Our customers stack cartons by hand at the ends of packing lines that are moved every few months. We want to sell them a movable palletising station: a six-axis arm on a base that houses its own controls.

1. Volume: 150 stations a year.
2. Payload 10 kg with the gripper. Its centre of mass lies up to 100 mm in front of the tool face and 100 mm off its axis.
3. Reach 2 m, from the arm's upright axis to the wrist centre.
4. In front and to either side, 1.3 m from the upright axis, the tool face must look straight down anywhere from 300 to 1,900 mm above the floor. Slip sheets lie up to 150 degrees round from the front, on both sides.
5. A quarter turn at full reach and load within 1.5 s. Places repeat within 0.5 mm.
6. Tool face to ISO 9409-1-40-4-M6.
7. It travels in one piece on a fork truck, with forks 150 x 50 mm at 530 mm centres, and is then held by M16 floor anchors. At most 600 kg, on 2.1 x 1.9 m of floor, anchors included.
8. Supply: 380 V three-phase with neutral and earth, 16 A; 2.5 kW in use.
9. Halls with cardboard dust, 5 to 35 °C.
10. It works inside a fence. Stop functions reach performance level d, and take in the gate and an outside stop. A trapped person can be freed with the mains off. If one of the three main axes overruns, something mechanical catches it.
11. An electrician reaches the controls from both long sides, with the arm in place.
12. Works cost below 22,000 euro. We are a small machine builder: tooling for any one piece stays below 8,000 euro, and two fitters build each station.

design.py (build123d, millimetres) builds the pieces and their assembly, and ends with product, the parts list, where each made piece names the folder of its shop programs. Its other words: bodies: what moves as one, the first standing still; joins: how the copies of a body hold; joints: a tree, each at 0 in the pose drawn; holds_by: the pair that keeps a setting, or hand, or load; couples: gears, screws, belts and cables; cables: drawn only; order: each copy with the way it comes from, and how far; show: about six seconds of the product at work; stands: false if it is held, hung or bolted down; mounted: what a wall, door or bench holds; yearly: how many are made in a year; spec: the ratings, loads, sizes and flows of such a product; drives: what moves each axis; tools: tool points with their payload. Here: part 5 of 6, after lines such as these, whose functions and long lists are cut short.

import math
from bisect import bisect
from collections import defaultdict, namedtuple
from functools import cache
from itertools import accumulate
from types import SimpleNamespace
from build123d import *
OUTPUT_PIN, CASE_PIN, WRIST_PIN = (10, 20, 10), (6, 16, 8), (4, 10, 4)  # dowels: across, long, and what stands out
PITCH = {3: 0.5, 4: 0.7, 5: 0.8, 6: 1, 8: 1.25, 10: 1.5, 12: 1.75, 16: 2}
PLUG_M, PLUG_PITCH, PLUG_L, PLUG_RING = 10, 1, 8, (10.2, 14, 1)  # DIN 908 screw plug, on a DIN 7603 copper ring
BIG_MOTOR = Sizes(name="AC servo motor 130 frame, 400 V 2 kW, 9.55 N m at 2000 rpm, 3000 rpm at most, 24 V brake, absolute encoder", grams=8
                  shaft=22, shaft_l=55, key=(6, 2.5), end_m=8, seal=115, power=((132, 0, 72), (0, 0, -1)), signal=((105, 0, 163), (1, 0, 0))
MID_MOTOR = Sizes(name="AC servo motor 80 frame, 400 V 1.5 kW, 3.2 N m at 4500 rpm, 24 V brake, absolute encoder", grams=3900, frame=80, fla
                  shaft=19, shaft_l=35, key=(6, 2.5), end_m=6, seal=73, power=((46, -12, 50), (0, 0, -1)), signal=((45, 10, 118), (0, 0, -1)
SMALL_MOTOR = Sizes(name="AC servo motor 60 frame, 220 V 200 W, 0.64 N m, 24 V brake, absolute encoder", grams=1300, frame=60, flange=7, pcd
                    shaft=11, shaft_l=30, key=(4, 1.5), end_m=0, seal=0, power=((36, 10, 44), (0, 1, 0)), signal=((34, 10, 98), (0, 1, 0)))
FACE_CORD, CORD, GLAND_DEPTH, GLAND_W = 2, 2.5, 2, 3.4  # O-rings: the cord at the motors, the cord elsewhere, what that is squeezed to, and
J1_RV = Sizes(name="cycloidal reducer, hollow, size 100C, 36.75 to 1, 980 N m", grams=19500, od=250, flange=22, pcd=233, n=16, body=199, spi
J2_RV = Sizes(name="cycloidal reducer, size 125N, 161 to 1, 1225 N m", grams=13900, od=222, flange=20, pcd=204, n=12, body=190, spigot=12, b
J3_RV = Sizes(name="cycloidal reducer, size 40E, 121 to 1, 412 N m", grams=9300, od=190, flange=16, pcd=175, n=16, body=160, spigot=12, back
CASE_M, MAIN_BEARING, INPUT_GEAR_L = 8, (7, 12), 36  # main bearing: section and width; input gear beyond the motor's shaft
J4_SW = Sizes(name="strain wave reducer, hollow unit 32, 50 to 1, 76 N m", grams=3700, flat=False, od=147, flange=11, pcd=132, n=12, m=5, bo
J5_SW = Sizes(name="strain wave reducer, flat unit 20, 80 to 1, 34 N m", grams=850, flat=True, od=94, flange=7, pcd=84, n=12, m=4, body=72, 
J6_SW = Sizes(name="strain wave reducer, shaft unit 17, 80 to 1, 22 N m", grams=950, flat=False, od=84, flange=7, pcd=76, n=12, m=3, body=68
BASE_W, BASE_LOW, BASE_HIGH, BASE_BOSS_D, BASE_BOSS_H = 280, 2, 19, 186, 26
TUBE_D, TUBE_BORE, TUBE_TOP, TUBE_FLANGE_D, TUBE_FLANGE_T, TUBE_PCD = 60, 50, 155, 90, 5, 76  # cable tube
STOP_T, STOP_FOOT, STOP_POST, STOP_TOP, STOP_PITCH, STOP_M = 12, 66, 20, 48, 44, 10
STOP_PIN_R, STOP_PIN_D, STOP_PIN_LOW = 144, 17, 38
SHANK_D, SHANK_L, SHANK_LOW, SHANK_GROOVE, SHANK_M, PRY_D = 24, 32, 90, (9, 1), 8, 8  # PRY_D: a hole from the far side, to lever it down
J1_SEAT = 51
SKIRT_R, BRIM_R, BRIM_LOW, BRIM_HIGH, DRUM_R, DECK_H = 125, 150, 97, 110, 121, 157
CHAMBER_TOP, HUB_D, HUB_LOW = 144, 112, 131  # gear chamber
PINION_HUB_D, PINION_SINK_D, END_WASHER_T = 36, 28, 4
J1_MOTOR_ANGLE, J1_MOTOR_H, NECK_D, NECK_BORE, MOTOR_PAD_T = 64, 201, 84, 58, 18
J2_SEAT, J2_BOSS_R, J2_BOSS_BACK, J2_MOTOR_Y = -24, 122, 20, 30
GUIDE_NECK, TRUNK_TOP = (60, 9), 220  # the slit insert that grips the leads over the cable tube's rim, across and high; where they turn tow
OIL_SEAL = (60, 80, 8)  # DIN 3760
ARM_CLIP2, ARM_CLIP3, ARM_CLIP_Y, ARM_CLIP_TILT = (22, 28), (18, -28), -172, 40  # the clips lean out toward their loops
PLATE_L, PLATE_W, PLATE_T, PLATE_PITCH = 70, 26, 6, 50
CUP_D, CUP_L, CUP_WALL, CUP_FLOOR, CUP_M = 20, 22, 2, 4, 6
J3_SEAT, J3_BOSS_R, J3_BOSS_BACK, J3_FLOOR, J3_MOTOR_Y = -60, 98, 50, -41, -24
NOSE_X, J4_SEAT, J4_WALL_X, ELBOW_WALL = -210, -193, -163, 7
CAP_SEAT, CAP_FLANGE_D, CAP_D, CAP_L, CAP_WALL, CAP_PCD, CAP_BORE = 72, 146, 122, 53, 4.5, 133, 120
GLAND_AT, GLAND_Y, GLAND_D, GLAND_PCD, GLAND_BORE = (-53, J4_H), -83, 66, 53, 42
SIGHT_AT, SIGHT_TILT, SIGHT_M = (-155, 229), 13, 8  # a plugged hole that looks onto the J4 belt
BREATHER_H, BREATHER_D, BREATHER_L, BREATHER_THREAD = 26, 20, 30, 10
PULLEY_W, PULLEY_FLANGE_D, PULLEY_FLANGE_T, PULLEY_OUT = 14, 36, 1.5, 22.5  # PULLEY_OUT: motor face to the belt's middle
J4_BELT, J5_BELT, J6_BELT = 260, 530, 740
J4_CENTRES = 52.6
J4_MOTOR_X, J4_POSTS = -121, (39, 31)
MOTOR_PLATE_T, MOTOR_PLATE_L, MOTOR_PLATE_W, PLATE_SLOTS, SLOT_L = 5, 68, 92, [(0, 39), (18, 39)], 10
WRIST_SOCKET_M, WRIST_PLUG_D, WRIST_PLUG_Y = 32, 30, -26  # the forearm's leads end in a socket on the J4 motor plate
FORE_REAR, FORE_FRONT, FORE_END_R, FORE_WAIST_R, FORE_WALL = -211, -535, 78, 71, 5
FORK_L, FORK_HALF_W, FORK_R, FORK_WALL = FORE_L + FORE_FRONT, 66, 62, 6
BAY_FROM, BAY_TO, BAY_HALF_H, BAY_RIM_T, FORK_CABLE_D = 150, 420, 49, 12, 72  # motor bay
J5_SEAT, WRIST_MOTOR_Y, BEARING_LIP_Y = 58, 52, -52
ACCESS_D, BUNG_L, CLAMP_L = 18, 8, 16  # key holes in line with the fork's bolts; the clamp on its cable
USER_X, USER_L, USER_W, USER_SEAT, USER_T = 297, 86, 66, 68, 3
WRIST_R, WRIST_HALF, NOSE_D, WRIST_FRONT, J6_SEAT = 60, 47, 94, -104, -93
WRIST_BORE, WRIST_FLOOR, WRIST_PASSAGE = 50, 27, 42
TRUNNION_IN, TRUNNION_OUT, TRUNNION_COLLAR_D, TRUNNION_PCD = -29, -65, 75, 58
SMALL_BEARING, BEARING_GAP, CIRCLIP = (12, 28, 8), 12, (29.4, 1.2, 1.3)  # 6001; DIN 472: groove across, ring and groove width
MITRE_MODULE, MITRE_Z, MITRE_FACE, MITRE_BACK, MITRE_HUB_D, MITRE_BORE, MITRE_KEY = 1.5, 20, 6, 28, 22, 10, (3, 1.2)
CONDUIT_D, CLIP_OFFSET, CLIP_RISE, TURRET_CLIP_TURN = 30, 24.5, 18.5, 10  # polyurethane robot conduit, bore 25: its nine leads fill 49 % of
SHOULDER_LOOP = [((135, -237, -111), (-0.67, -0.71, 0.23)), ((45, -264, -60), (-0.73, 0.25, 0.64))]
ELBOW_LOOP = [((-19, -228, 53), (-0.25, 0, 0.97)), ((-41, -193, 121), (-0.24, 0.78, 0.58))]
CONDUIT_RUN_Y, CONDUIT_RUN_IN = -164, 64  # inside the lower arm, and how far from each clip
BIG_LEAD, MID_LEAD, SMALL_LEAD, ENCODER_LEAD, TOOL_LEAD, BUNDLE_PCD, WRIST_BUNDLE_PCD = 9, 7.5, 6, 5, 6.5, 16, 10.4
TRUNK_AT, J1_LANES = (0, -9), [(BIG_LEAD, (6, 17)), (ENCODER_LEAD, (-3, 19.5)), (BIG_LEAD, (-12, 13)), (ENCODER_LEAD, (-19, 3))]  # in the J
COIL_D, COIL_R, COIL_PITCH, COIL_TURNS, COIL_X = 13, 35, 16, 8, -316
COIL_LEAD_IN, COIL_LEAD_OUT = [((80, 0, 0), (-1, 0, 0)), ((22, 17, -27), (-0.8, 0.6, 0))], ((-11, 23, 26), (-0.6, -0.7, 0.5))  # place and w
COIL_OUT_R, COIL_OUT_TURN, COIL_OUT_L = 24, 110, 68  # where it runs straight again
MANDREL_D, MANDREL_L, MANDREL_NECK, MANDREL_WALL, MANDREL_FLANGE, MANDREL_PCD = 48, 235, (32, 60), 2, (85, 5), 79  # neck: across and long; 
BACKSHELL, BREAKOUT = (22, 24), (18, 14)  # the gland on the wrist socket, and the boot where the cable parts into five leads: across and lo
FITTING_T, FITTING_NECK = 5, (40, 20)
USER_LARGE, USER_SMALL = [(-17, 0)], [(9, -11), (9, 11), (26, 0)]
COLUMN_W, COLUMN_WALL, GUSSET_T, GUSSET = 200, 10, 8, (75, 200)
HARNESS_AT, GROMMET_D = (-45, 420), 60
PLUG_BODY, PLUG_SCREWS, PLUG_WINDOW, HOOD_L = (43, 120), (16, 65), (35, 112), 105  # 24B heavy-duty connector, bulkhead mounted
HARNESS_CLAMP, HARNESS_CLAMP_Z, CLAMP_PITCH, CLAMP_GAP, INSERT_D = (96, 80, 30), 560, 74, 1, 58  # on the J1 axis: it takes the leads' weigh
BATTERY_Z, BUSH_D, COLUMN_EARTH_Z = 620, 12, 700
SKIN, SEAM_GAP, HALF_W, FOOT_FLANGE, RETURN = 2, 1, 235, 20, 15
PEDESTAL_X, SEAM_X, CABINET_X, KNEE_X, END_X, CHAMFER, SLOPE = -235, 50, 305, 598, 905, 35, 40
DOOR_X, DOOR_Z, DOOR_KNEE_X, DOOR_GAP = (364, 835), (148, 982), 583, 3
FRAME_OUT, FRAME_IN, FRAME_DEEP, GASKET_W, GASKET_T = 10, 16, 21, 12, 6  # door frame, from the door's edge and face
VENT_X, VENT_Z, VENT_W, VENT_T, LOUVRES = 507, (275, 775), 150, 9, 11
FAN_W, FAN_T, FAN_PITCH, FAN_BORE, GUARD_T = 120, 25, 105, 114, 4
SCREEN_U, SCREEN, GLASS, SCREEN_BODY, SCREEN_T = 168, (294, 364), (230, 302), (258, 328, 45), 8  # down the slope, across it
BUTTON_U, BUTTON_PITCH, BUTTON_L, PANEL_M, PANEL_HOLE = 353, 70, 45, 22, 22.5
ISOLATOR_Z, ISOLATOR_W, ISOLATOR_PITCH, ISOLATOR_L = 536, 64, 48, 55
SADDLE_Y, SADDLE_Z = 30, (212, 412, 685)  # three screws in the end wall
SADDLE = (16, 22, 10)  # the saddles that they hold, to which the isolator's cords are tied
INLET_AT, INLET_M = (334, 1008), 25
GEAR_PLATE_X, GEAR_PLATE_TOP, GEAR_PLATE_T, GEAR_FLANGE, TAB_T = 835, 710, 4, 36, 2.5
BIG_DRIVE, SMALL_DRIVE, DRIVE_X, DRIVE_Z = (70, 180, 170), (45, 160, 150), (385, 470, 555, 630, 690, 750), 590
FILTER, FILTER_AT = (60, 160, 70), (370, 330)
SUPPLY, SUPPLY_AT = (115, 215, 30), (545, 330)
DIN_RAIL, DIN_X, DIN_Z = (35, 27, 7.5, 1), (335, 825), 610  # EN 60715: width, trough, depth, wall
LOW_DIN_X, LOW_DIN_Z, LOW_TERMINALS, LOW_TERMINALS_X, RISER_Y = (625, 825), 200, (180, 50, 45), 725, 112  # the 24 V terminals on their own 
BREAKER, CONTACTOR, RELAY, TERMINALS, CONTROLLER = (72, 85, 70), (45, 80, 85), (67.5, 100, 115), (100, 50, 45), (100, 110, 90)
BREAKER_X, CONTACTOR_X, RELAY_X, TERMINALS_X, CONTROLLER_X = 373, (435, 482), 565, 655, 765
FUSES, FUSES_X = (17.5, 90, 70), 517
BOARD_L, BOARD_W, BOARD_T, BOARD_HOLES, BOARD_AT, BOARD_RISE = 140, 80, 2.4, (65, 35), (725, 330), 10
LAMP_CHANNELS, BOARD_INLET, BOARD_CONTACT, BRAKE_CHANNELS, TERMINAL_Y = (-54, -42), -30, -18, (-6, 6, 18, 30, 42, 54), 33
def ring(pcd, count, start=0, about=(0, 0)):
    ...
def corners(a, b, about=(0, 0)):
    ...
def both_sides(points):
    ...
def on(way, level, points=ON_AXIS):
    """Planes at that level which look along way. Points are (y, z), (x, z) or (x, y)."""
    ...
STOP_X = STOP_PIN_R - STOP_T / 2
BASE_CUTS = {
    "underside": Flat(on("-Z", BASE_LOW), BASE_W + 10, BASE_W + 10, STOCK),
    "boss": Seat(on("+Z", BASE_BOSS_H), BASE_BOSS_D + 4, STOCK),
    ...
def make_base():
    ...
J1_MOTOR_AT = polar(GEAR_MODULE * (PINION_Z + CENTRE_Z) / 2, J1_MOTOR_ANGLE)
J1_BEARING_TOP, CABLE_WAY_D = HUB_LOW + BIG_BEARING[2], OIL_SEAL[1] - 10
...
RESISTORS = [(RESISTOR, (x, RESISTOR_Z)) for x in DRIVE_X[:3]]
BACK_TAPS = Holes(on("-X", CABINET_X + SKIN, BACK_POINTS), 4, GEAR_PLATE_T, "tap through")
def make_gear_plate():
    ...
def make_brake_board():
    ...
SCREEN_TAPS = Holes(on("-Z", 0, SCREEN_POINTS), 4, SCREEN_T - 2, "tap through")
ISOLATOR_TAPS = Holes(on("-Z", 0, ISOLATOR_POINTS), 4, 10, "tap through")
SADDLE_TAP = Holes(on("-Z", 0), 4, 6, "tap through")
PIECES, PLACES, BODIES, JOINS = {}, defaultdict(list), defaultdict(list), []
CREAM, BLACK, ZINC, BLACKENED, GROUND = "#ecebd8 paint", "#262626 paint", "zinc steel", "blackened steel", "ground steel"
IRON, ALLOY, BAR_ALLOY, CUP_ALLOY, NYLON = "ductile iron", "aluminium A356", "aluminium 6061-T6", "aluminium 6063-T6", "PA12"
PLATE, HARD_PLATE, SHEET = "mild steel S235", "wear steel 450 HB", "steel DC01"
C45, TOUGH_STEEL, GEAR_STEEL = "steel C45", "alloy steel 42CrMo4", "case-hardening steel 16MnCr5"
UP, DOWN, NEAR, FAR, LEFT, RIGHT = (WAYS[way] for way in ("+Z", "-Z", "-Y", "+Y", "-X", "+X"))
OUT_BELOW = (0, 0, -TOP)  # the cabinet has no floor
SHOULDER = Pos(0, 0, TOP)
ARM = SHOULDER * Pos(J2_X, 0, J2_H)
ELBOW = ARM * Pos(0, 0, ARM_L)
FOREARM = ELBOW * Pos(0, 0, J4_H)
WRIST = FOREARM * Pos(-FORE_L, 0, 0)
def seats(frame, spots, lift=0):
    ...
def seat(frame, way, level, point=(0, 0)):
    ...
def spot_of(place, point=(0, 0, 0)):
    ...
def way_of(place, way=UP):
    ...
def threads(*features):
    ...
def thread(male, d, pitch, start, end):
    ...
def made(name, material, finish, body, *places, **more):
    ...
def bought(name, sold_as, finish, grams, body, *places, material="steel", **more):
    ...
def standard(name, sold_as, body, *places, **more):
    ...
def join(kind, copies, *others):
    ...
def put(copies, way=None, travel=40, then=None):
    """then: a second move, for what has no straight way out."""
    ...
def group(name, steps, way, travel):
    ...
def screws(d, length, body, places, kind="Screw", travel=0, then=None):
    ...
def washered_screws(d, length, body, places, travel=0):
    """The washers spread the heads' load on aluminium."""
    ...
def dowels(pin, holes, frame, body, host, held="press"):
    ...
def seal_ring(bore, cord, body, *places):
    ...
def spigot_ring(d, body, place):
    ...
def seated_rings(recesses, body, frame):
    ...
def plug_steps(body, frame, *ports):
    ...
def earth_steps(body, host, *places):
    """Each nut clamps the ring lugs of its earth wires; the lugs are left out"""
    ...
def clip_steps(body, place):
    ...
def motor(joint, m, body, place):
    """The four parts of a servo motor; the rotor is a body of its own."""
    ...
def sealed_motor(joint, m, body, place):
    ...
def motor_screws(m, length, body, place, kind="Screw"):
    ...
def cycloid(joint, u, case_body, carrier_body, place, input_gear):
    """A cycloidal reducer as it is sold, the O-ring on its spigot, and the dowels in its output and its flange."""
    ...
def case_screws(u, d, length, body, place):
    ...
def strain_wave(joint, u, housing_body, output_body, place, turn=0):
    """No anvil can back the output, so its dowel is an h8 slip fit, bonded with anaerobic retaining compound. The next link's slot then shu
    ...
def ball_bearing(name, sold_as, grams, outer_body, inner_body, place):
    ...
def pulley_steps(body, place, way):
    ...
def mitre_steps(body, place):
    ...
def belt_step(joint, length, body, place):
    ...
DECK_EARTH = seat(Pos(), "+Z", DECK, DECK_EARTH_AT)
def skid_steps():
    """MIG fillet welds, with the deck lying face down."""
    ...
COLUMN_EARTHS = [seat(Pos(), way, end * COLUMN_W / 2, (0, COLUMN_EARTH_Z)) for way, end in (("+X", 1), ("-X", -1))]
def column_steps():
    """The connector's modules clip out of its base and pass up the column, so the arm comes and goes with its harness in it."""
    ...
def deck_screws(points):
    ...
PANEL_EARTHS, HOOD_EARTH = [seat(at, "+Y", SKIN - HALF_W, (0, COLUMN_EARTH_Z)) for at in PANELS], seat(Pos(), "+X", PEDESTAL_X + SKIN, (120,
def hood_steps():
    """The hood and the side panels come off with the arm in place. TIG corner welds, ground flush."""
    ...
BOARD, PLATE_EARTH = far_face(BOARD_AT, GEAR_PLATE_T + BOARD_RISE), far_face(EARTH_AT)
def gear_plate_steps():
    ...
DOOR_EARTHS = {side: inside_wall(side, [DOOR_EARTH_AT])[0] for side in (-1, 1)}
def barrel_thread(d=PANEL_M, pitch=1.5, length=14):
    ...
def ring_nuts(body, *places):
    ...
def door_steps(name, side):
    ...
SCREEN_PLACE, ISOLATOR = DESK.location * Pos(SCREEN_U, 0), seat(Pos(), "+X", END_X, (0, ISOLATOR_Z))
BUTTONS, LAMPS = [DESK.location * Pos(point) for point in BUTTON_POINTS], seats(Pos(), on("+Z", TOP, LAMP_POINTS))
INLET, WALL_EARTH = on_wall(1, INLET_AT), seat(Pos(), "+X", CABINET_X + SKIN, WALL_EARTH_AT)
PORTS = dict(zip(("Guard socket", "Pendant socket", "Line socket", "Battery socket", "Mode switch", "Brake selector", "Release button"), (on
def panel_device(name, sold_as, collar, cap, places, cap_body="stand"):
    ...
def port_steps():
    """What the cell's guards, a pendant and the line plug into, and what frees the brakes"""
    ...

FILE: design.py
def cabinet_steps():
    """TIG corner welds, ground flush. The door frames and the panel lid are stitch-welded from inside, so the lid's seam stays."""
    back = made("Back wall", SHEET, CREAM, "stand", Pos())
    near, far = (join("weld", made(f"{name} wall", SHEET, CREAM, "stand", Pos()), *back) for name in ("Near", "Far"))
    frames = [join("weld", made(f"{name} frame", SHEET, CREAM, "stand", Pos()), *wall) for name, wall in (("Near", near), ("Far", far))]
    gaskets = [join("glue", bought("Door gasket", "self-adhesive EPDM foam gasket 12 x 6", "black rubber", 25, "stand", Pos(0, side * (HALF_W - FRAME_DEEP + SKIN + GASKET_T / 2)), material="foam"), *frame)
               for side, frame in zip((-1, 1), frames)]
    clinch = standard("Clinch nut", "CLINCH M5", "stand", *seats(Pos(), on("+X", CABINET_X + SKIN, CLINCH_POINTS)), finish=ZINC)
    end = join("weld", made("End wall", SHEET, CREAM, "stand", Pos()), *near, *far)
    desk = join("weld", made("Desk", SHEET, CREAM, "stand", Pos()), *back, *near, *far, *end)
    lid_ = join("weld", made("Panel lid", SHEET, CREAM, "stand", Pos(0, 0, WALL_TOP)), *desk)
    screen, isolator, gland = "touch panel 15 inch, 24 V 20 W", "lockable main switch, 4 poles, 400 V 32 A, plate 64 x 64", "polyamide gland M25 with locknut, for a 12 mm cord"
    steps = [put(back), put(join("press", clinch, *back), RIGHT, 10), put(near, NEAR), put(far, FAR), put(frames[0], FAR), put(frames[1], NEAR), put(end, RIGHT), put(desk, UP), put(lid_, UP),
             *earth_steps("stand", *back, WALL_EARTH), put(gaskets[0], NEAR), put(gaskets[1], FAR),
             put(bought("Grommet", "rubber grommet for a 60 mm hole", "black rubber", 9, "stand", seat(Pos(), "+X", CABINET_X + SKIN, HARNESS_AT), material="rubber"), RIGHT, 10),
             put(bought("Screen case", screen, "#9a9ba0 paint", 2600, "stand", SCREEN_PLACE, material="aluminium", threads=threads(SCREEN_TAPS))
                 + join("glue", bought("Screen bed", screen, "black rubber", 3, "stand", SCREEN_PLACE, material="foam"), "Screen case-1")
                 + join("glue", bought("Screen glass", screen, "#555555 plastic", 500, "stand", SCREEN_PLACE, material="glass"), "Screen bed-1"), way_of(SCREEN_PLACE), 60),
             screws(4, 6, "stand", seats(SCREEN_PLACE, on("-Z", -SKIN, SCREEN_POINTS)), travel=90, then=OUT_BELOW),
             panel_device("Stop button", "latching mushroom stop switch, 22 mm, two NC contacts in its barrel", "#e4e4e4 plastic", "#f0808c plastic", BUTTONS[:1], "stop button"),
             panel_device("Halt button", "push button 22 mm, momentary, raised, 1 NC, 24 V", "black plastic", "#a00d14 plastic", BUTTONS[1:2]),
             panel_device("Push button", "push button 22 mm, momentary, flush, 1 NO, 24 V", "chrome", "white plastic", BUTTONS[2:]),
             ring_nuts("stand", *BUTTONS),
             panel_device("Red lamp", "dome signal lamp 66 mm, LED, red, 24 V 2 W", "black plastic", "#e00d12 plastic", LAMPS[:1]),
             panel_device("Green lamp", "dome signal lamp 66 mm, LED, green, 24 V 2 W", "black plastic", "#12e060 plastic", LAMPS[1:]),
             ring_nuts("stand", *LAMPS),
             put(bought("Isolator plate", isolator, "#d8cc10 plastic", 45, "stand", ISOLATOR, material="PA6", threads=threads(ISOLATOR_TAPS))
                 + bought("Isolator knob", isolator, "#b00808 plastic", 25, "isolator", ISOLATOR, material="PA6"), RIGHT),
             put(bought("Isolator switch", isolator, "#55585c plastic", 170, "stand", ISOLATOR, material="PA6"), LEFT),
             screws(4, 14, "stand", seats(ISOLATOR, on("-Z", -SKIN - 4, ISOLATOR_POINTS))),
             put(bought("Cord saddle", "cable tie saddle 22 x 16, polyamide, with an M4 brass insert", "black plastic", 4, "stand", *seats(Pos(), on("-X", END_X - SKIN, SADDLE_POINTS)), material="PA6", threads=threads(SADDLE_TAP)), LEFT, 15),
             screws(4, 6, "stand", seats(Pos(), on("+X", END_X, SADDLE_POINTS)), "Button screw"),
             put(bought("Inlet gland", gland, "grey plastic", 19, "stand", INLET, material="PA6", threads=barrel_thread(INLET_M, length=10)), FAR),
             put(bought("Gland nut", gland, "grey plastic", 3, "stand", INLET * Pos(0, 0, -SKIN - 6), material="PA6", threads=[thread(False, INLET_M, 1.5, 0, 6)]), NEAR, 15),
             *port_steps(), *door_steps("Near", -1), *door_steps("Far", 1)]
    return [*group("cabinet", steps, UP, GEAR_PLATE_TOP), deck_screws(CABINET_POINTS), screws(4, 6, "stand", seats(Pos(), BACK_TAPS.spots, SKIN), then=(0, HALF_W + 50, 0))]


J1_UNIT, J1_MOTOR = seat(SHOULDER, "-Z", J1_SEAT), seat(SHOULDER, "+Z", J1_MOTOR_H, J1_MOTOR_AT)
TURRET_CLIP = seats(SHOULDER, TURRET_CUTS["clip screw"].spots)[0] * Rot(0, 0, TURRET_CLIP_TURN)
THIN_BEARING = "thin section bearing 61814 C3, 70 x 90 x 10, sealed"


def shoulder_steps():
    turret = made("Turret", IRON, CREAM, "turret", SHOULDER)
    outer, inner = ball_bearing("Thin bearing", THIN_BEARING, 140, "turret", "J1 centre gear", SHOULDER * Pos(0, 0, HUB_LOW))
    gear = bought("J1 centre gear", J1_RV.name, GROUND, 0.04 * J1_RV.grams, "J1 centre gear", SHOULDER)
    seal = bought("Oil seal", "shaft seal DIN3760 A 60 x 80 x 8, NBR", "black rubber", 25, "turret", seat(SHOULDER, "-Z", J1_BEARING_TOP + 2 + OIL_SEAL[2]) * Rot(180, 0, 0) * Pos(0, 0, -OIL_SEAL[2]), material="rubber NBR")
    pin = made("Stop pin", TOUGH_STEEL, BLACKENED, "turret", SHOULDER * Pos(-STOP_PIN_R, 0, STOP_PIN_LOW))
    guide = bought("Lead guide", "slit rubber cable insert for a 70 mm hole, five bores", "black rubber", 45, "turret", SHOULDER, material="rubber")
    stop, base = seat(SHOULDER, "+X", STOP_X), made("Base", IRON, CREAM, "stand", SHOULDER)
    tube_ring = seal_ring(TUBE_D + GLAND_DEPTH - CORD, CORD, "stand", SHOULDER * Pos(0, 0, BASE_LOW + GLAND_W / 2))
    pin_screw = seat(SHOULDER, "-X", -STOP_PIN_R - SHANK_D / 2 + SHANK_GROOVE[1] - 12, (0, SHANK_MIDDLE))
    band = bought("Guide band", "worm-drive hose clip DIN 3017, 50 to 70, band 9 wide, black", BLACKENED, 22, "turret", SHOULDER * Pos(0, 0, DECK_H + 4))
    join("press", seal + guide, *turret)
    join("press", inner, *gear)
    steps = [put(turret), put(seal, DOWN, 110), put(pin, DOWN, 45), screws(SHANK_M, 12, "turret", [pin_screw], "Set screw"),
             put(guide, UP, 8, (0, -200, 0)), put(join("clamp", band, *guide), UP, GUIDE_NECK[1] + 0.5, (0, -200, 0)),
             *group("J1 reducer", [*cycloid("J1", J1_RV, "turret", "stand", J1_UNIT, gear), put(outer + inner, UP, 15)], DOWN, 120), case_screws(J1_RV, CASE_M, 35, "turret", J1_UNIT),
             *group("base", [put(base), *[seated_rings(BASE_CUTS[name], "stand", SHOULDER) for name in ("carrier seal", "port seal")], put(tube_ring, DOWN, 10)], DOWN, 40),
             screws(12, 25, "stand", seats(SHOULDER, BASE_CUTS["carrier screws"].spots)),
             put(made("Cable tube", C45, BLACKENED, "stand", SHOULDER), DOWN, 180), screws(4, 12, "stand", seats(SHOULDER, TUBE_HOLES.spots)),
             put(made("Stop block", HARD_PLATE, BLACKENED, "stand", stop), RIGHT), screws(STOP_M, 30, "stand", seats(stop, STOP_HOLES.spots), "Black screw"),
             *plug_steps("stand", SHOULDER, BASE_CUTS["drain plug"]),
             *plug_steps("turret", SHOULDER, *[TURRET_CUTS[f"{port} plug"] for port in ("J1 fill", "J1 drain", "J2 fill")]), *clip_steps("turret", TURRET_CLIP)]
    drive = [*sealed_motor("J1", BIG_MOTOR, "turret", J1_MOTOR), put(made("Pinion", GEAR_STEEL, GROUND, "J1 rotor", J1_MOTOR), DOWN, 60),
             put(made("End washer", C45, BLACKENED, "J1 rotor", J1_MOTOR * Pos(0, 0, PINION_SEAT - END_WASHER_T)), DOWN),
             screws(8, 20, "J1 rotor", [seat(J1_MOTOR, "-Z", PINION_SEAT - END_WASHER_T)])]
    # The foot bolts slide in under the brim. The turret, still without its motor, is turned by hand, and a straight key reaches each through the scallop.
    bolts = [screws(16, 35, "stand", seats(SHOULDER, BASE_CUTS["foot bolts"].spots[k::4]), "Black screw", then=(x, y, 0)) for k, (x, y) in enumerate(corners(BASE_W, BASE_W))]
    return [dowels(OUTPUT_PIN, HEAD_PINS, Pos(0, 0, COLUMN_HIGH), "stand", "Mounting plate-1"), *group("shoulder", steps, UP, 60), *bolts,
            *group("J1 motor", drive, UP, 120), motor_screws(BIG_MOTOR, 25, "turret", J1_MOTOR, "Black screw")]


J2_UNIT, J2_MOTOR = seat(ARM, "-Y", J2_SEAT), seat(ARM, "+Y", J2_MOTOR_Y) * Rot(0, 0, 90)
J3_UNIT, J3_MOTOR = seat(ELBOW, "-Y", J3_SEAT), seat(ELBOW, "+Y", J3_MOTOR_Y) * Rot(0, 0, -90)
ARM_CLIPS = seats(ARM, ARM_CLIP_SPOTS)


def geared_joint_steps(joint, u, m, case_body, carrier_body, unit, place, case_l, motor_l, end_l):
    gear = bought(f"{joint} input gear", u.name, GROUND, 0.04 * u.grams, f"{joint} rotor", place)
    return [*group(f"{joint} reducer", cycloid(joint, u, case_body, carrier_body, unit, gear), NEAR, 80), case_screws(u, CASE_M, case_l, case_body, unit),
            *group(f"{joint} motor", sealed_motor(joint, m, case_body, place), FAR, 160), motor_screws(m, motor_l, case_body, place, "Black screw"),
            screws(m.end_m, end_l, f"{joint} rotor", [seat(place, "-Z", -m.shaft_l - INPUT_GEAR_L)])]


def lower_arm_steps():
    plates = seats(ARM, ARM_CUTS["plate seats"].spots)
    arm = [put(made("Lower arm", ALLOY, CREAM, "lower arm", ARM, inside="#6e6e68 paint")), *[seated_rings(ARM_CUTS[name], "lower arm", ARM) for name in ("bore seals", "port seals")]]
    for at in seats(ARM, ARM_CUTS["cup screws"].spots):
        arm += [put(made("Crush cup", CUP_ALLOY, "aluminium", "lower arm", at), way_of(at), 10), screws(CUP_M, 12, "lower arm", [at * Pos(0, 0, CUP_FLOOR)], travel=CUP_L + 12)]
    return [*geared_joint_steps("J2", J2_RV, BIG_MOTOR, "turret", "lower arm", J2_UNIT, J2_MOTOR, 35, 25, 50),
            *group("lower arm", arm, NEAR, 60), *washered_screws(8, 40, "lower arm", seats(ARM, ARM_CUTS["J2 screws"].spots)),
            put(made("Arm plate", PLATE, CREAM, "lower arm", *plates), NEAR), screws(5, 16, "lower arm", seats(ARM, ARM_CUTS["plate screws"].spots, PLATE_T), "Black screw")]


J4_UNIT, J4_MOTOR = seat(FOREARM, "-X", J4_SEAT), seat(FOREARM, "+X", J4_MOTOR_X, (0, J4_CENTRES)) * Rot(0, 0, 180)
FITTING = seat(ELBOW, "-Y", GLAND_Y, GLAND_AT)
POST_L = J4_MOTOR_X - MOTOR_PLATE_T - J4_SEAT - J4_SW.back

def belt_motor_steps(joint, body, place, plate):
    return [put(motor(joint, SMALL_MOTOR, body, place)), put(plate, way_of(place, DOWN)), motor_screws(SMALL_MOTOR, 12, body, place),
            *pulley_steps(f"{joint} rotor", place * Pos(0, 0, -PULLEY_OUT), way_of(place, DOWN))]


def elbow_steps():
    pulley, plate, cap = seat(FOREARM, "+X", J4_INPUT_X), seat(FOREARM, "+X", J4_MOTOR_X), seat(ELBOW, "+Y", CAP_SEAT)
    post_threads = [thread(True, 5, PITCH[5], 0, -8), thread(False, 5, PITCH[5], POST_L, POST_L - 11)]
    reducer = [*strain_wave("J4", J4_SW, "elbow", "forearm", J4_UNIT), put(made("J4 pulley", BAR_ALLOY, "aluminium", "J4 input", pulley), RIGHT), screws(4, 25, "J4 input", seats(pulley, J4_PULLEY_HOLES.spots)),
               put(bought("Motor post", "hexagon standoff M5 x 35, male-female, steel", ZINC, 14, "elbow", *seats(J4_UNIT, POST_HOLES.spots), threads=post_threads), RIGHT, 15)]
    # The belt is hung on the motor's pulley outside, and slides with it onto the large one, which has no flange. To change it, the socket's nut is undone.
    connector = "keyed hybrid circular connector M32, 12 poles 250 V 10 A and 30 poles 60 V 3 A, bulkhead socket with nut and cable gland, and angled plug"
    motor_unit = [*belt_motor_steps("J4", "elbow", J4_MOTOR, made("J4 motor plate", PLATE, ZINC, "elbow", plate)),
                  put(bought("Wrist socket", connector, "chrome", 50, "elbow", plate, material="aluminium", threads=[thread(True, WRIST_SOCKET_M, 1.5, 7, -MOTOR_PLATE_T)]), LEFT, 30),
                  put(bought("Wrist socket nut", connector, "chrome", 5, "elbow", plate, material="aluminium", threads=[thread(False, WRIST_SOCKET_M, 1.5, 0, 4)]), RIGHT, 120),
                  belt_step("J4", J4_BELT, "elbow", seat(FOREARM, "+X", J4_BELT_X) * Rot(0, 0, 90))]
    steps = [put(made("Elbow housing", ALLOY, CREAM, "elbow", ELBOW)),
             *geared_joint_steps("J3", J3_RV, MID_MOTOR, "elbow", "lower arm", J3_UNIT, J3_MOTOR, 30, 16, 45),
             *plug_steps("elbow", ELBOW, ELBOW_CUTS["J3 fill plug"]),
             *group("J4 reducer", reducer, LEFT, 110), case_screws(J4_SW, J4_SW.m, 20, "elbow", J4_UNIT),
             *group("J4 motor", motor_unit, RIGHT, 260), screws(5, 12, "elbow", seats(plate, on("+Z", 0, corners(*J4_POSTS)))),
             put(bought("Wrist plug", connector, "black plastic", 70, "elbow", plate, material="aluminium"), RIGHT, 260), screws(SIGHT_M, 6, "elbow", seats(ELBOW, [SIGHT]), "Set screw"),
             put(bought("Conduit fitting", "flanged conduit fitting for 30 mm conduit, polyamide", "black plastic", 30, "elbow", FITTING, material="PA6"), NEAR),
             screws(4, 12, "elbow", seats(ELBOW, ELBOW_CUTS["fitting screws"].spots, FITTING_T), "Black screw"),
             put(made("Motor cap", ALLOY, CREAM, "elbow", cap), FAR, 70), screws(4, 12, "elbow", seats(cap, CAP_CUTS["screws"].spots)),
             put(bought("Breather", "breather plug M10, polyamide", "black plastic", 9, "elbow", *seats(cap, CAP_CUTS["breather"].spots), material="PA6", threads=barrel_thread(PLUG_M, length=BREATHER_THREAD)), RIGHT, 15)]
    return [*group("elbow", steps, FAR, 60), *washered_screws(10, 40, "lower arm", seats(ARM, ARM_CUTS["J3 screws"].spots)),
            *plug_steps("lower arm", ARM, ARM_CUTS["grease plugs"]), *[step for at in ARM_CLIPS for step in clip_steps("lower arm", at)]]


J5_UNIT, J6_UNIT, TRUNNION = seat(WRIST, "-Y", J5_SEAT), seat(WRIST, "-X", J6_SEAT), seat(WRIST, "-Y", 0)
J5_MOTOR, J6_MOTOR = seat(WRIST, "-Y", WRIST_MOTOR_Y, (J5_MOTOR_X, 0)), seat(WRIST, "+Y", -WRIST_MOTOR_Y, (J6_MOTOR_X, 0))
USER_PLATE, HALF_TOOTH = seat(WRIST, "+Z", USER_SEAT, (USER_X, 0)), 180 / MITRE_Z


def forearm_steps():
    """The spiral cable goes onto its mandrel and into its clamp on the bench. As the fork comes on, its tail passes back through the liner, to be locked in the wrist socket.
    The fork's bolts go in straight through the key holes, before the wrist."""
    liner, mandrel, through = seat(FOREARM, "+X", FORE_FLOOR_X), seat(WRIST, "+X", FORK_L + FORK_SPIGOT_L), BAY_TO + 2 * FORK_R
    bungs = bought("Bung", "rubber blanking plug for an 18 mm hole", "black rubber", 2, "forearm", *seats(WRIST, on("-X", BAY_FROM, FORK_POINTS)), material="rubber")
    clamp = bought("Lead clamp", "split rubber cable insert for a 72 mm hole, grips a 13 mm cable", "black rubber", 70, "forearm", seat(WRIST, "+X", FORK_L - CLAMP_L), material="rubber")
    join("press", bungs + clamp, "Fork-1")
    fork = [put(made("Fork", ALLOY, CREAM, "forearm", WRIST)), put(clamp, RIGHT, 25), put(made("Mandrel", NYLON, "white plastic", "forearm", mandrel), RIGHT),
            screws(3, 12, "forearm", seats(WRIST, FORK_CUTS["mandrel screws"].spots, MANDREL_FLANGE[1]))]
    return [put(made("Forearm", ALLOY, CREAM, "forearm", FOREARM), LEFT), put(made("Liner", BAR_ALLOY, "aluminium", "forearm", liner), LEFT, 420), screws(5, 25, "forearm", seats(liner, LINER_HOLES.spots)),
            dowels(CASE_PIN, FORE_CUTS["fork pin"], FOREARM, "forearm", "Forearm-1"), *group("fork", fork, LEFT, MANDREL_L + 20),
            *washered_screws(8, 40, "forearm", seats(WRIST, on("-X", BAY_TO, FORK_POINTS)), through), put(bungs, LEFT, BAY_FROM + FORK_R)]


def trunnion_steps():
    """The shaft stands on an anvil while its bearings are pressed on by their inner rings. Their outer rings then slide into the trunnion's H7 bore, between shoulder and circlip."""
    trunnion, shaft = made("Trunnion", C45, BLACKENED, "wrist", TRUNNION), made("Cross shaft", C45, GROUND, "cross shaft", TRUNNION)
    outer, inner = ball_bearing("Thin bearing", THIN_BEARING, 140, "forearm", "wrist", TRUNNION * Pos(0, 0, -BEARING_LIP_Y))
    small = [ball_bearing("Shaft bearing", "BEARING 6001", 22, "wrist", "cross shaft", TRUNNION * Pos(0, 0, z)) for z in CROSS_BEARINGS]
    keys = [bought(f"Key {key[0]}x{length}", f"parallel key DIN6885 A {key[0]} x {key[0]} x {length}", "steel", key[0] ** 2 * length / 130, "cross shaft", TRUNNION * Pos(key_floor(d, key), 0, middle))
            for d, key, middle, length in CROSS_KEYS]
    seal = bought("Shaft seal", "sealing ring with one lip, 16 x 24 x 3, NBR", "black rubber", 1.3, "wrist", TRUNNION * Pos(0, 0, -TRUNNION_IN), material="rubber NBR")
    spacer = made("Bearing spacer", C45, "steel", "cross shaft", TRUNNION * Pos(0, 0, CROSS_BEARINGS[0] + SMALL_BEARING[2]))
    join("press", inner + seal, *trunnion)
    join("press", small[0][1] + small[1][1], *shaft)
    spindle = [put(shaft), *[put(copies, NEAR, 55) for copies in (small[0][0] + small[0][1], spacer, small[1][0] + small[1][1])]]
    return [put(trunnion), *group("cross shaft", spindle, NEAR, 55),
            put(bought("Circlip", "bore circlip DIN 472 28 x 1.2", BLACKENED, 2, "wrist", TRUNNION * Pos(0, 0, CIRCLIP_AT), material="spring steel", flexible=True), NEAR, 25),
            put(seal, FAR, 20), spigot_ring(WRIST_BORE, "wrist", TRUNNION * Pos(0, 0, TRUNNION_RING)),
            put(made("Pulley spacer", C45, "steel", "cross shaft", TRUNNION * Pos(0, 0, CIRCLIP_AT)), NEAR), put(keys[0] + keys[1], RIGHT, 3),
            *pulley_steps("cross shaft", TRUNNION * Pos(0, 0, WRIST_BELT_Y), NEAR), *mitre_steps("cross shaft", TRUNNION), put(outer + inner, NEAR)]


def wrist_steps():
    j5 = [*strain_wave("J5", J5_SW, "forearm", "wrist", J5_UNIT), spigot_ring(J5_SW.out_d, "wrist", J5_UNIT * Pos(0, 0, J5_RING_Z)), *pulley_steps("J5 input", seat(WRIST, "-Y", WRIST_BELT_Y), FAR)]
    j6 = [*strain_wave("J6", J6_SW, "wrist", "flange", J6_UNIT, HALF_TOOTH), spigot_ring(J6_SW.body, "wrist", J6_UNIT * Pos(0, 0, J6_RING_Z)), *mitre_steps("J6 input", seat(WRIST, "-X", 0) * Rot(0, 0, HALF_TOOTH))]
    tool = seat(WRIST, "-X", 0)
    steps = [put(made("Wrist body", ALLOY, CREAM, "wrist", WRIST), LEFT, 140), *group("J5 reducer", j5, FAR, 50), case_screws(J5_SW, J5_SW.m, 12, "forearm", J5_UNIT),
             *washered_screws(5, 20, "wrist", seats(WRIST, on("-Y", WRIST_FLOOR, ring(J5_SW.out_pcd, J5_SW.out_n, 22.5)))),
             *group("trunnion", trunnion_steps(), NEAR, 70), screws(4, 20, "wrist", seats(TRUNNION, TRUNNION_HOLES.spots)),
             *group("J6 reducer", j6, LEFT, 110), case_screws(J6_SW, J6_SW.m, 14, "wrist", J6_UNIT),
             put(made("Tool flange", C45, BLACKENED, "flange", tool), LEFT), screws(4, 12, "flange", seats(tool, TOOL_CUTS["output screws"].spots), "Black screw"),
             *plug_steps("wrist", WRIST, WRIST_CUTS["fill plug"]), *plug_steps("wrist", WRIST, WRIST_CUTS["drain plug"])]
    for joint, side, place, length in (("J5", 1, J5_MOTOR, J5_BELT), ("J6", -1, J6_MOTOR, J6_BELT)):
        steps += [*group(f"{joint} motor", belt_motor_steps(joint, "forearm", place, made("Wrist motor plate", PLATE, ZINC, "forearm", place)), (0, side, 0), 140),
                  belt_step(joint, length, "forearm", seat(WRIST, "-Y", side * WRIST_BELT_Y)), screws(5, 16, "forearm", seats(place, on("-Z", -MOTOR_PLATE_T, both_sides(PLATE_SLOTS))))]
    return steps


def cover_steps():
    user, rear = [put(made("User plate", PLATE, BLACK, "forearm", USER_PLATE))], ELBOW * SEAM.location
    for name, d, poles, points in (("Tool socket", 20, 12, USER_LARGE), ("Sensor socket", 10, 4, USER_SMALL)):
        sold_as, places = f"circular panel socket M{d} x 1, {poles} poles, 24 V", seats(USER_PLATE, on("+Z", USER_T, points))
        user += [put(bought(name, sold_as, "chrome", 1.5 * d, "forearm", *places, material="brass", threads=barrel_thread(d, 1, 12)), UP),
                 put(bought(f"{name} nut", sold_as, "chrome", d / 5, "forearm", *[at * Pos(0, 0, -USER_T - 3) for at in places], material="brass", threads=[thread(False, d, 1, 0, 3)]), DOWN, 15)]
    steps = [*group("user plate", user, UP, 30), screws(4, 12, "forearm", seats(WRIST, FORK_CUTS["user screws"].spots, USER_T))]
    for place in (WRIST, WRIST * Rot(180, 0, 0)):
        steps += [put(made("Side cover", ALLOY, CREAM, "forearm", place), way_of(place, NEAR)),
                  screws(4, 12, "forearm", seats(place, SIDE_CUTS["screws"].spots)), screws(5, 22, "forearm", seats(place, SIDE_CUTS["bolts"].spots))]
    return steps + [put(made("Rear cover", ALLOY, CREAM, "elbow", rear), way_of(rear), 60), screws(4, 20, "elbow", seats(rear, REAR_COVER_CUTS["screws"].spots))]


ORDER = [*skid_steps(), *column_steps(), *gear_plate_steps(), *cabinet_steps(), *hood_steps(), *shoulder_steps(), *lower_arm_steps(), *elbow_steps(), *forearm_steps(), *wrist_steps(), *cover_steps()]


# ---------------------------------------------------------------- Cables. A stop is (body, point, way); a route is a list of corners.
MAINS, POWER, SIGNAL, LOW_VOLT, EARTH = "black rubber", "black rubber", "dark grey plastic", "blue plastic", "#7fae1e plastic"
WIRE_D = 4


def route(body, frame, *points):
    return [(body, (frame * Pos(point)).position) for point in points]


def rounded(corners_, radius):
    """The stops of a route whose corners are bent to that radius."""
    ways = [(b[1] - a[1]).normalized() for a, b in zip(corners_, corners_[1:])]
    stops = [(*corners_[0], ways[0])]
    for (body, point), a, b in zip(corners_[1:], ways, ways[1:]):
        cut = radius * math.tan(math.radians(a.get_angle(b)) / 2)
        bend = [(body, point - a * cut, a), (body, point + b * cut, b)] if cut > 1 else [(body, point, a)]
        stops += bend[1:] if (bend[0][1] - stops[-1][1]).length < 1 else bend
    return stops + [(*corners_[-1], ways[-1])]


def beside(stops, offset):
    """A strand that keeps its place in a bundle; the offset is square to the first way."""
    strand, offset = [], Vector(offset)
    for (_, _, before), (body, point, way) in zip([stops[0], *stops], stops):
        offset -= (before + way) * (offset.dot(way) / (1 + before.dot(way)))
        strand.append((body, point + offset, way))
    return strand


def cable(d, finish, stops):
    return {"d": d, "finish": finish, "through": [[body, [round(v, 2) for v in point], [round(v, 4) for v in way]] for body, point, way in stops]}


def lead(d, finish, corners_, start=()):
    """A cable along a route; it may go on from the stops of a strand."""
    return cable(d, finish, [*start[:-1], *rounded([stop[:2] for stop in start[-1:]] + corners_, 3.4 * d)])


def wire(d, finish, *points):
    return lead(d, finish, route("stand", Pos(), *points))


def link(d, finish, a, b, level):
    """From terminal to terminal, straight across at that height."""
    return wire(d, finish, a, (*a[:2], level), (*b[:2], level), b)


def into(body, place, plug, run):
    """The last two corners of a lead that enters a motor's plug."""
    return route(body, place, Vector(plug[0]) + Vector(plug[1]) * run, plug[0])


def conduit_stops():
    def through(body, clip, shift, way):
        return body, (clip * Pos(-CLIP_OFFSET, shift, CLIP_RISE)).position, Vector(way_of(clip, way))

    def loop(frame, bodies, stops):
        return [(body, (frame * Pos(point)).position, Vector(way).normalized()) for body, (point, way) in zip(bodies, stops)]

    run = [((x - CLIP_OFFSET, CONDUIT_RUN_Y, z + side * CONDUIT_RUN_IN), UP) for side, (x, z) in ((1, ARM_CLIP2), (-1, at_j3(ARM_CLIP3)))]
    return [through("turret", TURRET_CLIP, 20, NEAR), through("turret", TURRET_CLIP, -9, NEAR), *loop(ARM, ("turret", "lower arm"), SHOULDER_LOOP),
            through("lower arm", ARM_CLIPS[0], -9, FAR), through("lower arm", ARM_CLIPS[0], 9, FAR), *loop(ARM, ["lower arm"] * 2, run),
            through("lower arm", ARM_CLIPS[1], -9, FAR), through("lower arm", ARM_CLIPS[1], 9, FAR), *loop(ELBOW, ("lower arm", "elbow"), ELBOW_LOOP),
            ("elbow", (FITTING * Pos(0, 0, FITTING_NECK[1])).position, Vector(FAR))]


def coil_stops():
    """From the socket in the elbow, through the liner and round the mandrel to the clamp in the fork."""
    def stop(frame, point, way, body="forearm"):
        return body, (frame * Pos(point)).position, Vector(way_of(frame, way)).normalized()

    turns = [FOREARM * Pos(COIL_X - COIL_PITCH * k / 6, 0, 0) * Rot(60 * k - COIL_OUT_TURN, 0, 0) for k in range(6 * COIL_TURNS + 1)]
    straight = (COIL_X - COIL_PITCH * COIL_TURNS - COIL_OUT_L, FORE_FRONT - CLAMP_L)
    return [stop(FOREARM, (J4_MOTOR_X - MOTOR_PLATE_T - 3, 0, 0), LEFT, "elbow"), *[stop(turns[0], *each) for each in COIL_LEAD_IN],
            *[stop(at, (0, COIL_R, 0), (-COIL_PITCH, 0, 2 * math.pi * COIL_R)) for at in turns], stop(turns[-1], *COIL_LEAD_OUT), *[stop(FOREARM, (x, *COIL_OUT), LEFT) for x in straight]]


def arm_cables():
    """From the connector, through the clamp in the column, the J1 tube and the turret's guide. Nine leads go on in the conduit."""
    y, z = HARNESS_AT
    conduit, coil, wall, straight = conduit_stops(), coil_stops(), COLUMN_W / 2, HARNESS_CLAMP_Z - 40
    riser = route("stand", Pos(), (wall, y, z), (0, y, z), (*TRUNK_AT, straight - 30)) + route("turret", SHOULDER, (*TRUNK_AT, TRUNK_TOP))
    trunk = rounded(riser + [("turret", conduit[0][1] - conduit[0][2] * 12), conduit[0][:2]], 28)[:-1] + conduit + [("elbow", (FITTING * Pos(0, 0, -8)).position, Vector(FAR))]
    middle, *outer = [beside(trunk, offset) for offset in [(0, 0, 0)] + [(0, *point) for point in ring(BUNDLE_PCD, 8)]]
    thick, thin = outer[::2], outer[1::2]
    boot = [coil[-1], ("forearm", coil[-1][1] + Vector(LEFT) * BREAKOUT[1], Vector(LEFT))]
    cables = [cable(CONDUIT_D, "black plastic", conduit), cable(COIL_D, POWER, coil), cable(BREAKOUT[0], POWER, boot)]

    # Five of them end in the wrist plug, and go on from the spiral cable's boot
    tails = [(TOOL_LEAD, route("forearm", WRIST, (USER_X + 60, 0, 36), (USER_X + USER_LARGE[0][0], 0, 36), (USER_X + USER_LARGE[0][0], 0, USER_SEAT - 9)))]
    for d, plug, lane in ((SMALL_LEAD, SMALL_MOTOR.power, 14), (ENCODER_LEAD, SMALL_MOTOR.signal, -14)):
        tails.append((d, route("forearm", WRIST, (J6_MOTOR_X + 50, lane, 42)) + into("forearm", J5_MOTOR, plug, 32)))
        tails.append((d, route("forearm", WRIST, (BAY_TO - 22, lane / 3, -46)) + into("forearm", J6_MOTOR, plug, 36)))
    for (d, tail), strand, offset in zip(tails, thick[:3] + thin[:2], ring(WRIST_BUNDLE_PCD, 5)):
        start = beside(boot, (0, *offset))
        cables += [cable(d, POWER, strand + [("elbow", strand[-1][1] + Vector(0, WRIST_PLUG_Y - strand[-1][1].Y, 0), Vector(FAR))]),
                   lead(d, POWER, [("forearm", start[-1][1] + Vector(LEFT) * 16), *tail], start)]

    for d, plug, strand in ((MID_LEAD, MID_MOTOR.power, middle), (ENCODER_LEAD, MID_MOTOR.signal, thin[2])):
        way_down = [("elbow", strand[-1][1] + Vector(0, 18, 0)), *route("elbow", ELBOW, (plug[0][1], -12, 120))]
        cables.append(lead(d, POWER, way_down + into("elbow", J3_MOTOR, plug, plug[0][2] - 12), strand))
    for d, plug, strand in ((SMALL_LEAD, SMALL_MOTOR.power, thick[3]), (ENCODER_LEAD, SMALL_MOTOR.signal, thin[3])):
        cables.append(cable(d, POWER, strand + [(*into("elbow", J4_MOTOR, plug, 1)[1], Vector(UP))]))

    for (d, lane), (level, high, way_round, place, plug, run) in zip(J1_LANES, (
            (26, 226, [(122, 19.5, 226)], J1_MOTOR, BIG_MOTOR.power, 45),
            (38, 238, [(135, 20, 238)], J1_MOTOR, BIG_MOTOR.signal, 32),
            (-26, 208, [(-70, 45, 195)], J2_MOTOR, BIG_MOTOR.power, 45),
            (-38, 192, [(-55, 40, 180), (-125, 95, 178)], J2_MOTOR, BIG_MOTOR.signal, 35))):
        up_column = route("stand", Pos(), (wall, y, z + level), (lane[0], y, z + level), (*lane, straight))
        cables.append(lead(d, POWER, up_column + route("turret", SHOULDER, (*lane, high), *way_round) + into("turret", place, plug, run)))
    cables.append(wire(WIRE_D, LOW_VOLT, (-wall, 0, BATTERY_Z), (-65, 0, BATTERY_Z), (-65, y - 9, z - 48), (wall, y - 9, z - 48)))
    for point in USER_SMALL:
        ends = [(USER_X + u, v, USER_SEAT - 9) for u, v in (USER_LARGE[0], point)]
        cables.append(lead(2.5, LOW_VOLT, route("forearm", WRIST, ends[0], (*ends[0][:2], 46), (*ends[1][:2], 46), ends[1])))
    return cables

def cabinet_cables():
    def terminal(x, z, size, end, shift=0, out=30):  # end: 1 on top, -1 underneath; out: from the gear plate
        return x + shift, out, z + end * size[1] / 2

    def rail(x, size):
        return lambda end, shift=0, out=30: terminal(x, DIN_Z, size, end, shift, out)

    breaker, relay, block_, control = rail(BREAKER_X, BREAKER), rail(RELAY_X, RELAY), rail(TERMINALS_X, TERMINALS), rail(CONTROLLER_X, CONTROLLER)
    first, second, fuses = *(rail(x, CONTACTOR) for x in CONTACTOR_X), rail(FUSES_X, FUSES)
    low = lambda end, shift: terminal(LOW_TERMINALS_X, LOW_DIN_Z, LOW_TERMINALS, end, shift)
    drives = [lambda end, shift=0, out=30, size=size, at=at: terminal(*at, size, end, shift, -out) for size, at in DRIVES]
    board = lambda x, end: spot_of(BOARD, (x, end * (TERMINAL_Y + 4), 6))
    over, under, gap_x, lane_x = GEAR_PLATE_TOP + 25, DIN_Z - 100, (TERMINALS_X + CONTROLLER_X) / 2, DRIVE_X[-1] + 45
    switch = [(END_X - ISOLATOR_L + 20, 0, ISOLATOR_Z + end * ISOLATOR_W / 2) for end in (-1, 1)]
    stud = lambda at: spot_of(at, (0, 0, 12))
    plate, wall, deck, (front, back) = stud(PLATE_EARTH), stud(WALL_EARTH), stud(DECK_EARTH), map(stud, COLUMN_EARTHS)
    clear, cord = LOW_DIN_Z + 58, (END_X - SKIN - SADDLE[2] - 6, SADDLE_Y)

    def riser(shift, end, level):
        """From the top of the 24 V terminals, up in front of the board, and across at that level."""
        x, y, z = low(1, shift)
        return [(x, y, z), (x, y, clear), (x, RISER_Y, clear), (x, RISER_Y, level), (*end[:2], level), end]

    cables = [
        wire(12, MAINS, (INLET_AT[0], HALF_W + 32, INLET_AT[1]), (INLET_AT[0], 165, INLET_AT[1]), (INLET_AT[0], 165, 150), (CORNER_X - 40, 165, 150), (*cord, 150), (*cord, SADDLE_Z[1] + 25), (*switch[0][:2], switch[0][2] - 18), switch[0]),
        wire(9, MAINS, switch[1], (*switch[1][:2], switch[1][2] + 25), (cord[0] + 1.5, cord[1], SADDLE_Z[2] - 30), (cord[0] + 1.5, cord[1], over - 5), (*breaker(1, 0, 45)[:2], over - 5), breaker(1, 0, 45)),
        wire(9, MAINS, breaker(-1), terminal(*FILTER_AT, FILTER, 1)),
        link(9, MAINS, terminal(*FILTER_AT, FILTER, -1, -5), first(-1), 205),
        link(9, MAINS, first(1, -7), second(1, 7), over - 45),
        link(9, MAINS, second(-1), block_(-1, -40), under),
        link(6, MAINS, terminal(*FILTER_AT, FILTER, -1, 15, 50), terminal(*SUPPLY_AT, SUPPLY, -1, -30, 18), 190),
        link(6, LOW_VOLT, terminal(*SUPPLY_AT, SUPPLY, 1, 30, 18), fuses(-1, 0, 45), under - 30),
        wire(6, LOW_VOLT, *riser(-84, fuses(1), over - 28)),
        *[link(7, MAINS, block_(1, 16 * k - 44), each(1), over + 8 * (k % 3)) for k, each in enumerate(drives)],
        *[link(WIRE_D, SIGNAL, a(1, 10, 110), b(1, -10, 110), over - 30) for a, b in zip(drives, drives[1:])],
        link(WIRE_D, SIGNAL, control(1, -40), drives[-1](1, 10, 80), over),
        *[link(6, MAINS, each(-1, 0, 120), terminal(*at, size, 1, 0, -16), 375) for each, (size, at) in zip(drives, RESISTORS)],
        wire(WIRE_D, LOW_VOLT, *riser(84, control(-1, -30), under + 25)),
        wire(WIRE_D, LOW_VOLT, *riser(-76, relay(-1, 0, 50), under + 20)),
        link(5, LOW_VOLT, low(1, 52), board(BOARD_INLET, -1), clear),
        *[link(3, SIGNAL, control(-1, -16 - 4 * k, 12 + 4 * k), board(x, 1), under - 60 - 4 * k) for k, x in enumerate(LAMP_CHANNELS)],
        *[link(3, LOW_VOLT, low(1, -x - 8), board(x, -1), clear) for x in BRAKE_CHANNELS],
    ]

    # Safety relay: the contactors' coils, their mirror contacts in series, the brakes' supply, and the stop request to the controller
    cables += [link(WIRE_D, LOW_VOLT, relay(1, -28, 60), first(1, 0, 55), over - 50), link(WIRE_D, LOW_VOLT, relay(1, -28, 45), second(1, 0, 55), over - 55),
               link(3, SIGNAL, relay(-1, -28, 60), first(-1, -12, 60), under + 15), link(3, SIGNAL, first(-1, 12, 50), second(-1, -12, 50), under + 35),
               link(3, SIGNAL, second(-1, 12, 50), relay(-1, -20, 50), under + 30),
               link(5, LOW_VOLT, relay(-1, 0, 70), board(BOARD_CONTACT, -1), BOARD_AT[1] - BOARD_W), link(WIRE_D, SIGNAL, relay(-1, 25, 70), control(-1, 30, 65), under + 10)]

    # Each drive: 24 V for its logic, two channels of safe torque off, and its brake output to the board
    def down_to_board(start, x, k):
        end, y, high = board(x, 1), 135 + 5 * k, over + 50 + 5 * k
        return [start, (*start[:2], high), (end[0], y, high), (end[0], y, HARNESS_AT[1]), (*end[:2], HARNESS_AT[1]), end]

    for k, each in enumerate(drives):
        cables += [wire(WIRE_D, LOW_VOLT, *riser(5 * k + 6, each(1, -12, 50), over - 8)), link(WIRE_D, SIGNAL, relay(1, 8 * k - 18, 80), each(1, -12, 65), over + 25 + 4 * k),
                   wire(3, SIGNAL, *down_to_board(each(1, 0, 130), BRAKE_CHANNELS[k] - 3, k))]

    # Sockets and switches over the far door; the guard socket's second lead is the outside reset
    def port(name, depth=0, shift=0):
        return spot_of(PORTS[name], (shift, 0, -BUTTON_L - depth))

    for name, shift, end in (("Guard socket", -4, relay(1, -20, 30)), ("Guard socket", 4, relay(1, 28, 30)), ("Pendant socket", -4, relay(1, -12, 30)), ("Pendant socket", 4, control(1, -30, 60)),
                             ("Line socket", 0, control(1, -20, 60)), ("Mode switch", 0, relay(1, 20, 30))):
        cables.append(wire(5, SIGNAL, port(name, 0, shift), port(name, 22, shift), (*port(name, 22, shift)[:2], over + 150), (*end[:2], over + 20), end))
    for k, (name, x) in enumerate((("Battery socket", BOARD_INLET), ("Release button", BOARD_CONTACT), ("Brake selector", BRAKE_CHANNELS[0] + 3)), 6):
        cables.append(wire(5, LOW_VOLT, port(name), *down_to_board(port(name, 22), x, k)))
    cables.append(wire(3, LOW_VOLT, port("Release button", 0, -6), port("Release button", 12, -6), port("Brake selector", 12, 6), port("Brake selector", 0, 6)))
    cables += [link(1.5, LOW_VOLT, board(BRAKE_CHANNELS[0] + 3, 1), board(x + 3, 1), HARNESS_AT[1] - 30 + 2 * k) for k, x in enumerate(BRAKE_CHANNELS[1:])]  # the selector's other cores

    screen = spot_of(SCREEN_PLACE, (0, 60, -SCREEN_BODY[2]))
    for k, way_down in enumerate(([(*control(1, -20)[:2], over + 20), control(1, -20)], riser(60, screen, over)[3::-1])):
        cables.append(wire(5, (SIGNAL, LOW_VOLT)[k], Vector(screen) + Vector(0, 20 * k, 0), Vector(screen) + Vector(0, 20 * k, 0) - DESK.z_dir * 35, *way_down))
    for k, at in enumerate(BUTTONS):
        end = relay(1, 0, 15 + 6 * k) if k in (0, 2) else control(1, 8 * k, 50)
        cables.append(wire(WIRE_D, LOW_VOLT, spot_of(at, (0, 0, -BUTTON_L)), spot_of(at, (0, 0, -BUTTON_L - 25)), (*end[:2], over + 20), end))
    for k, at in enumerate(LAMPS):
        end = board(LAMP_CHANNELS[k], -1)
        cables.append(wire(WIRE_D, LOW_VOLT, spot_of(at, (0, 0, -BUTTON_L)), (*spot_of(at)[:2], over + 40), (gap_x, 100 + 6 * k, over + 35), (gap_x, 100 + 6 * k, end[2] - 30), (*end[:2], end[2] - 30), end))

    # Leads to the connector's hood, side by side through the grommet
    (y, z), hood = HARNESS_AT, COLUMN_W / 2 + HOOD_L
    lanes = [(y + u, z + v) for u, v in ring(13, 4, 45) + ring(32, 10)]
    ends = [(d, each(-1, -12)) for d, each in zip((BIG_LEAD, BIG_LEAD, MID_LEAD, *[SMALL_LEAD] * 3), drives)] + [(ENCODER_LEAD, each(-1, 12)) for each in drives]
    cables += [wire(d, POWER, (hood, *lane), (end[0], *lane), (end[0], lane[0], end[2])) for lane, (d, end) in zip(lanes, ends)]
    for finish, lane, way_down in ((LOW_VOLT, lanes[12], riser(76, screen, over)[3::-1]), (SIGNAL, lanes[13], [(*control(1, 40)[:2], over), control(1, 40)])):  # brakes, and the sockets on the fork
        cables.append(wire(TOOL_LEAD, finish, (hood, *lane), (lane_x, *lane), (lane_x, lane[0], over), *way_down))

    # Fan lead and earth strap of each door hang in a loop at the hinges
    for name, side in (("near", -1), ("far", 1)):
        door, inner, leaf = f"{name} door", side * (HALF_W - 45), stud(DOOR_EARTHS[side])
        down = route("stand", Pos(), *riser(42 + 3 * side, (DOOR_X[0] + 10, inner), over + 15)[:-1])
        cables.append(lead(WIRE_D, LOW_VOLT, down + route(door, Pos(), (DOOR_X[0] + 25, inner, VENT_Z[0]), (VENT_X - FAN_W / 2, side * (HALF_W - 22), VENT_Z[0]))))
        start = route("stand", Pos(), wall, (DOOR_X[0] + 5, *wall[1:]), (DOOR_X[0] + 5, 130, over + 30), (DOOR_X[0] + 5, inner, over + 30))
        cables.append(lead(WIRE_D, EARTH, start + route(door, Pos(), (leaf[0], inner, leaf[2]), leaf)))

    # Earth: from the cord's core at the isolator to the gear plate, and on to the terminals, the cabinet, the skid, the column and its cladding
    core, lug, shell = (switch[0][0] - 12, 14, switch[0][2]), (plate[0], plate[1] - 3, plate[2] + 3), stud(HOOD_EARTH)
    lane, lane_in = (y - 21, z), CABINET_X + 32
    earths = [[core, (*core[:2], 450), (GEAR_PLATE_X + 10, 70, plate[2]), (plate[0], 70, plate[2]), plate],
              [block_(-1, 20), (*block_(-1, 20)[:2], under - 40), (*lug[:2], under - 40), lug],
              [plate, (plate[0], wall[1], plate[2]), (DOOR_X[0], *wall[1:]), wall],
              [plate, (plate[0], 50, plate[2]), (*deck[:2], plate[2]), deck],
              [wall, (lane_in, *wall[1:]), (lane_in, wall[1], over), (lane_in, lane[0], over), (lane_in, *lane), (CABINET_X - 50, *lane), (CABINET_X - 50, *front[1:]), front],
              [back, (back[0] - 30, *back[1:]), (back[0] - 60, 60, back[2] - 250), (shell[0] + 30, *shell[1:]), shell]]
    for end in map(stud, PANEL_EARTHS):
        earths.append([front, (front[0] + 30, *front[1:]), (end[0], end[1] / 2, end[2] - 150), (end[0], 0.85 * end[1], end[2]), end])
    return cables + [wire(WIRE_D, EARTH, *points) for points in earths]


CABLES = arm_cables() + cabinet_cables()


if __name__ == "__main__":
    assembly = Compound(children=[
        PLACES["Deck"][0] * make_deck(),  # Deck-1
        PLACES["Wing tube"][0] * make_wing_tube(),  # Wing tube-1
        *[at * make_fork_pocket() for at in PLACES["Fork pocket"]],  # Fork pocket
        PLACES["Cross rail"][0] * make_cross_rail(),  # Cross rail-1
        PLACES["End rail"][0] * make_end_rail(),  # End rail-1
        *[at * make_wing_rail() for at in PLACES["Wing rail"]],  # Wing rail
        *[at * make_corner_rail() for at in PLACES["Corner rail"]],  # Corner rail
        *[at * make_short_rail() for at in PLACES["Short rail"]],  # Short rail
        *[at * make_middle_rail() for at in PLACES["Middle rail"]],  # Middle rail
        *[at * make_inner_rail() for at in PLACES["Inner rail"]],  # Inner rail
        *[at * make_anchor_lug() for at in PLACES["Anchor lug"]],  # Anchor lug
        PLACES["Column pad"][0] * make_column_pad(),  # Column pad-1
        PLACES["Column foot"][0] * make_column_foot(),  # Column foot-1
        PLACES["Column"][0] * make_column(),  # Column-1
        *[at * make_gusset() for at in PLACES["Gusset"]],  # Gusset
        PLACES["Mounting plate"][0] * make_mounting_plate(),  # Mounting plate-1
        *[at * make_ledge() for at in PLACES["Ledge"]],  # Ledge
        PLACES["Gear plate"][0] * make_gear_plate(),  # Gear plate-1
        PLACES["Brake board"][0] * make_brake_board(),  # Brake board-1
        PLACES["Back wall"][0] * make_back_wall(),  # Back wall-1
        PLACES["Near wall"][0] * make_near_wall(),  # Near wall-1
        PLACES["Far wall"][0] * make_far_wall(),  # Far wall-1
        PLACES["Near frame"][0] * make_near_frame(),  # Near frame-1
        PLACES["Far frame"][0] * make_far_frame(),  # Far frame-1
        PLACES["End wall"][0] * make_end_wall(),  # End wall-1
        PLACES["Desk"][0] * make_desk(),  # Desk-1
        PLACES["Panel lid"][0] * make_panel_lid(),  # Panel lid-1
        PLACES["Near door"][0] * make_near_door(),  # Near door-1
        PLACES["Far door"][0] * make_far_door(),  # Far door-1
        *[at * make_side_panel() for at in PLACES["Side panel"]],  # Side panel
        PLACES["Hood wall"][0] * make_hood_wall(),  # Hood wall-1
        PLACES["Hood lid"][0] * make_hood_lid(),  # Hood lid-1
        PLACES["Turret"][0] * make_turret(),  # Turret-1
        PLACES["Base"][0] * make_base(),  # Base-1
        PLACES["Cable tube"][0] * make_cable_tube(),  # Cable tube-1
        PLACES["Stop block"][0] * make_stop_block(),  # Stop block-1
        PLACES["Stop pin"][0] * make_stop_pin(),  # Stop pin-1
        PLACES["Pinion"][0] * make_pinion(),  # Pinion-1
        PLACES["End washer"][0] * make_end_washer(),  # End washer-1
        PLACES["Lower arm"][0] * make_lower_arm(),  # Lower arm-1
        *[at * make_crush_cup() for at in PLACES["Crush cup"]],  # Crush cup
        *[at * make_arm_plate() for at in PLACES["Arm plate"]],  # Arm plate
        PLACES["J4 pulley"][0] * make_j4_pulley(),  # J4 pulley-1
        PLACES["Elbow housing"][0] * make_elbow_housing(),  # Elbow housing-1
        PLACES["J4 motor plate"][0] * make_j4_motor_plate(),  # J4 motor plate-1
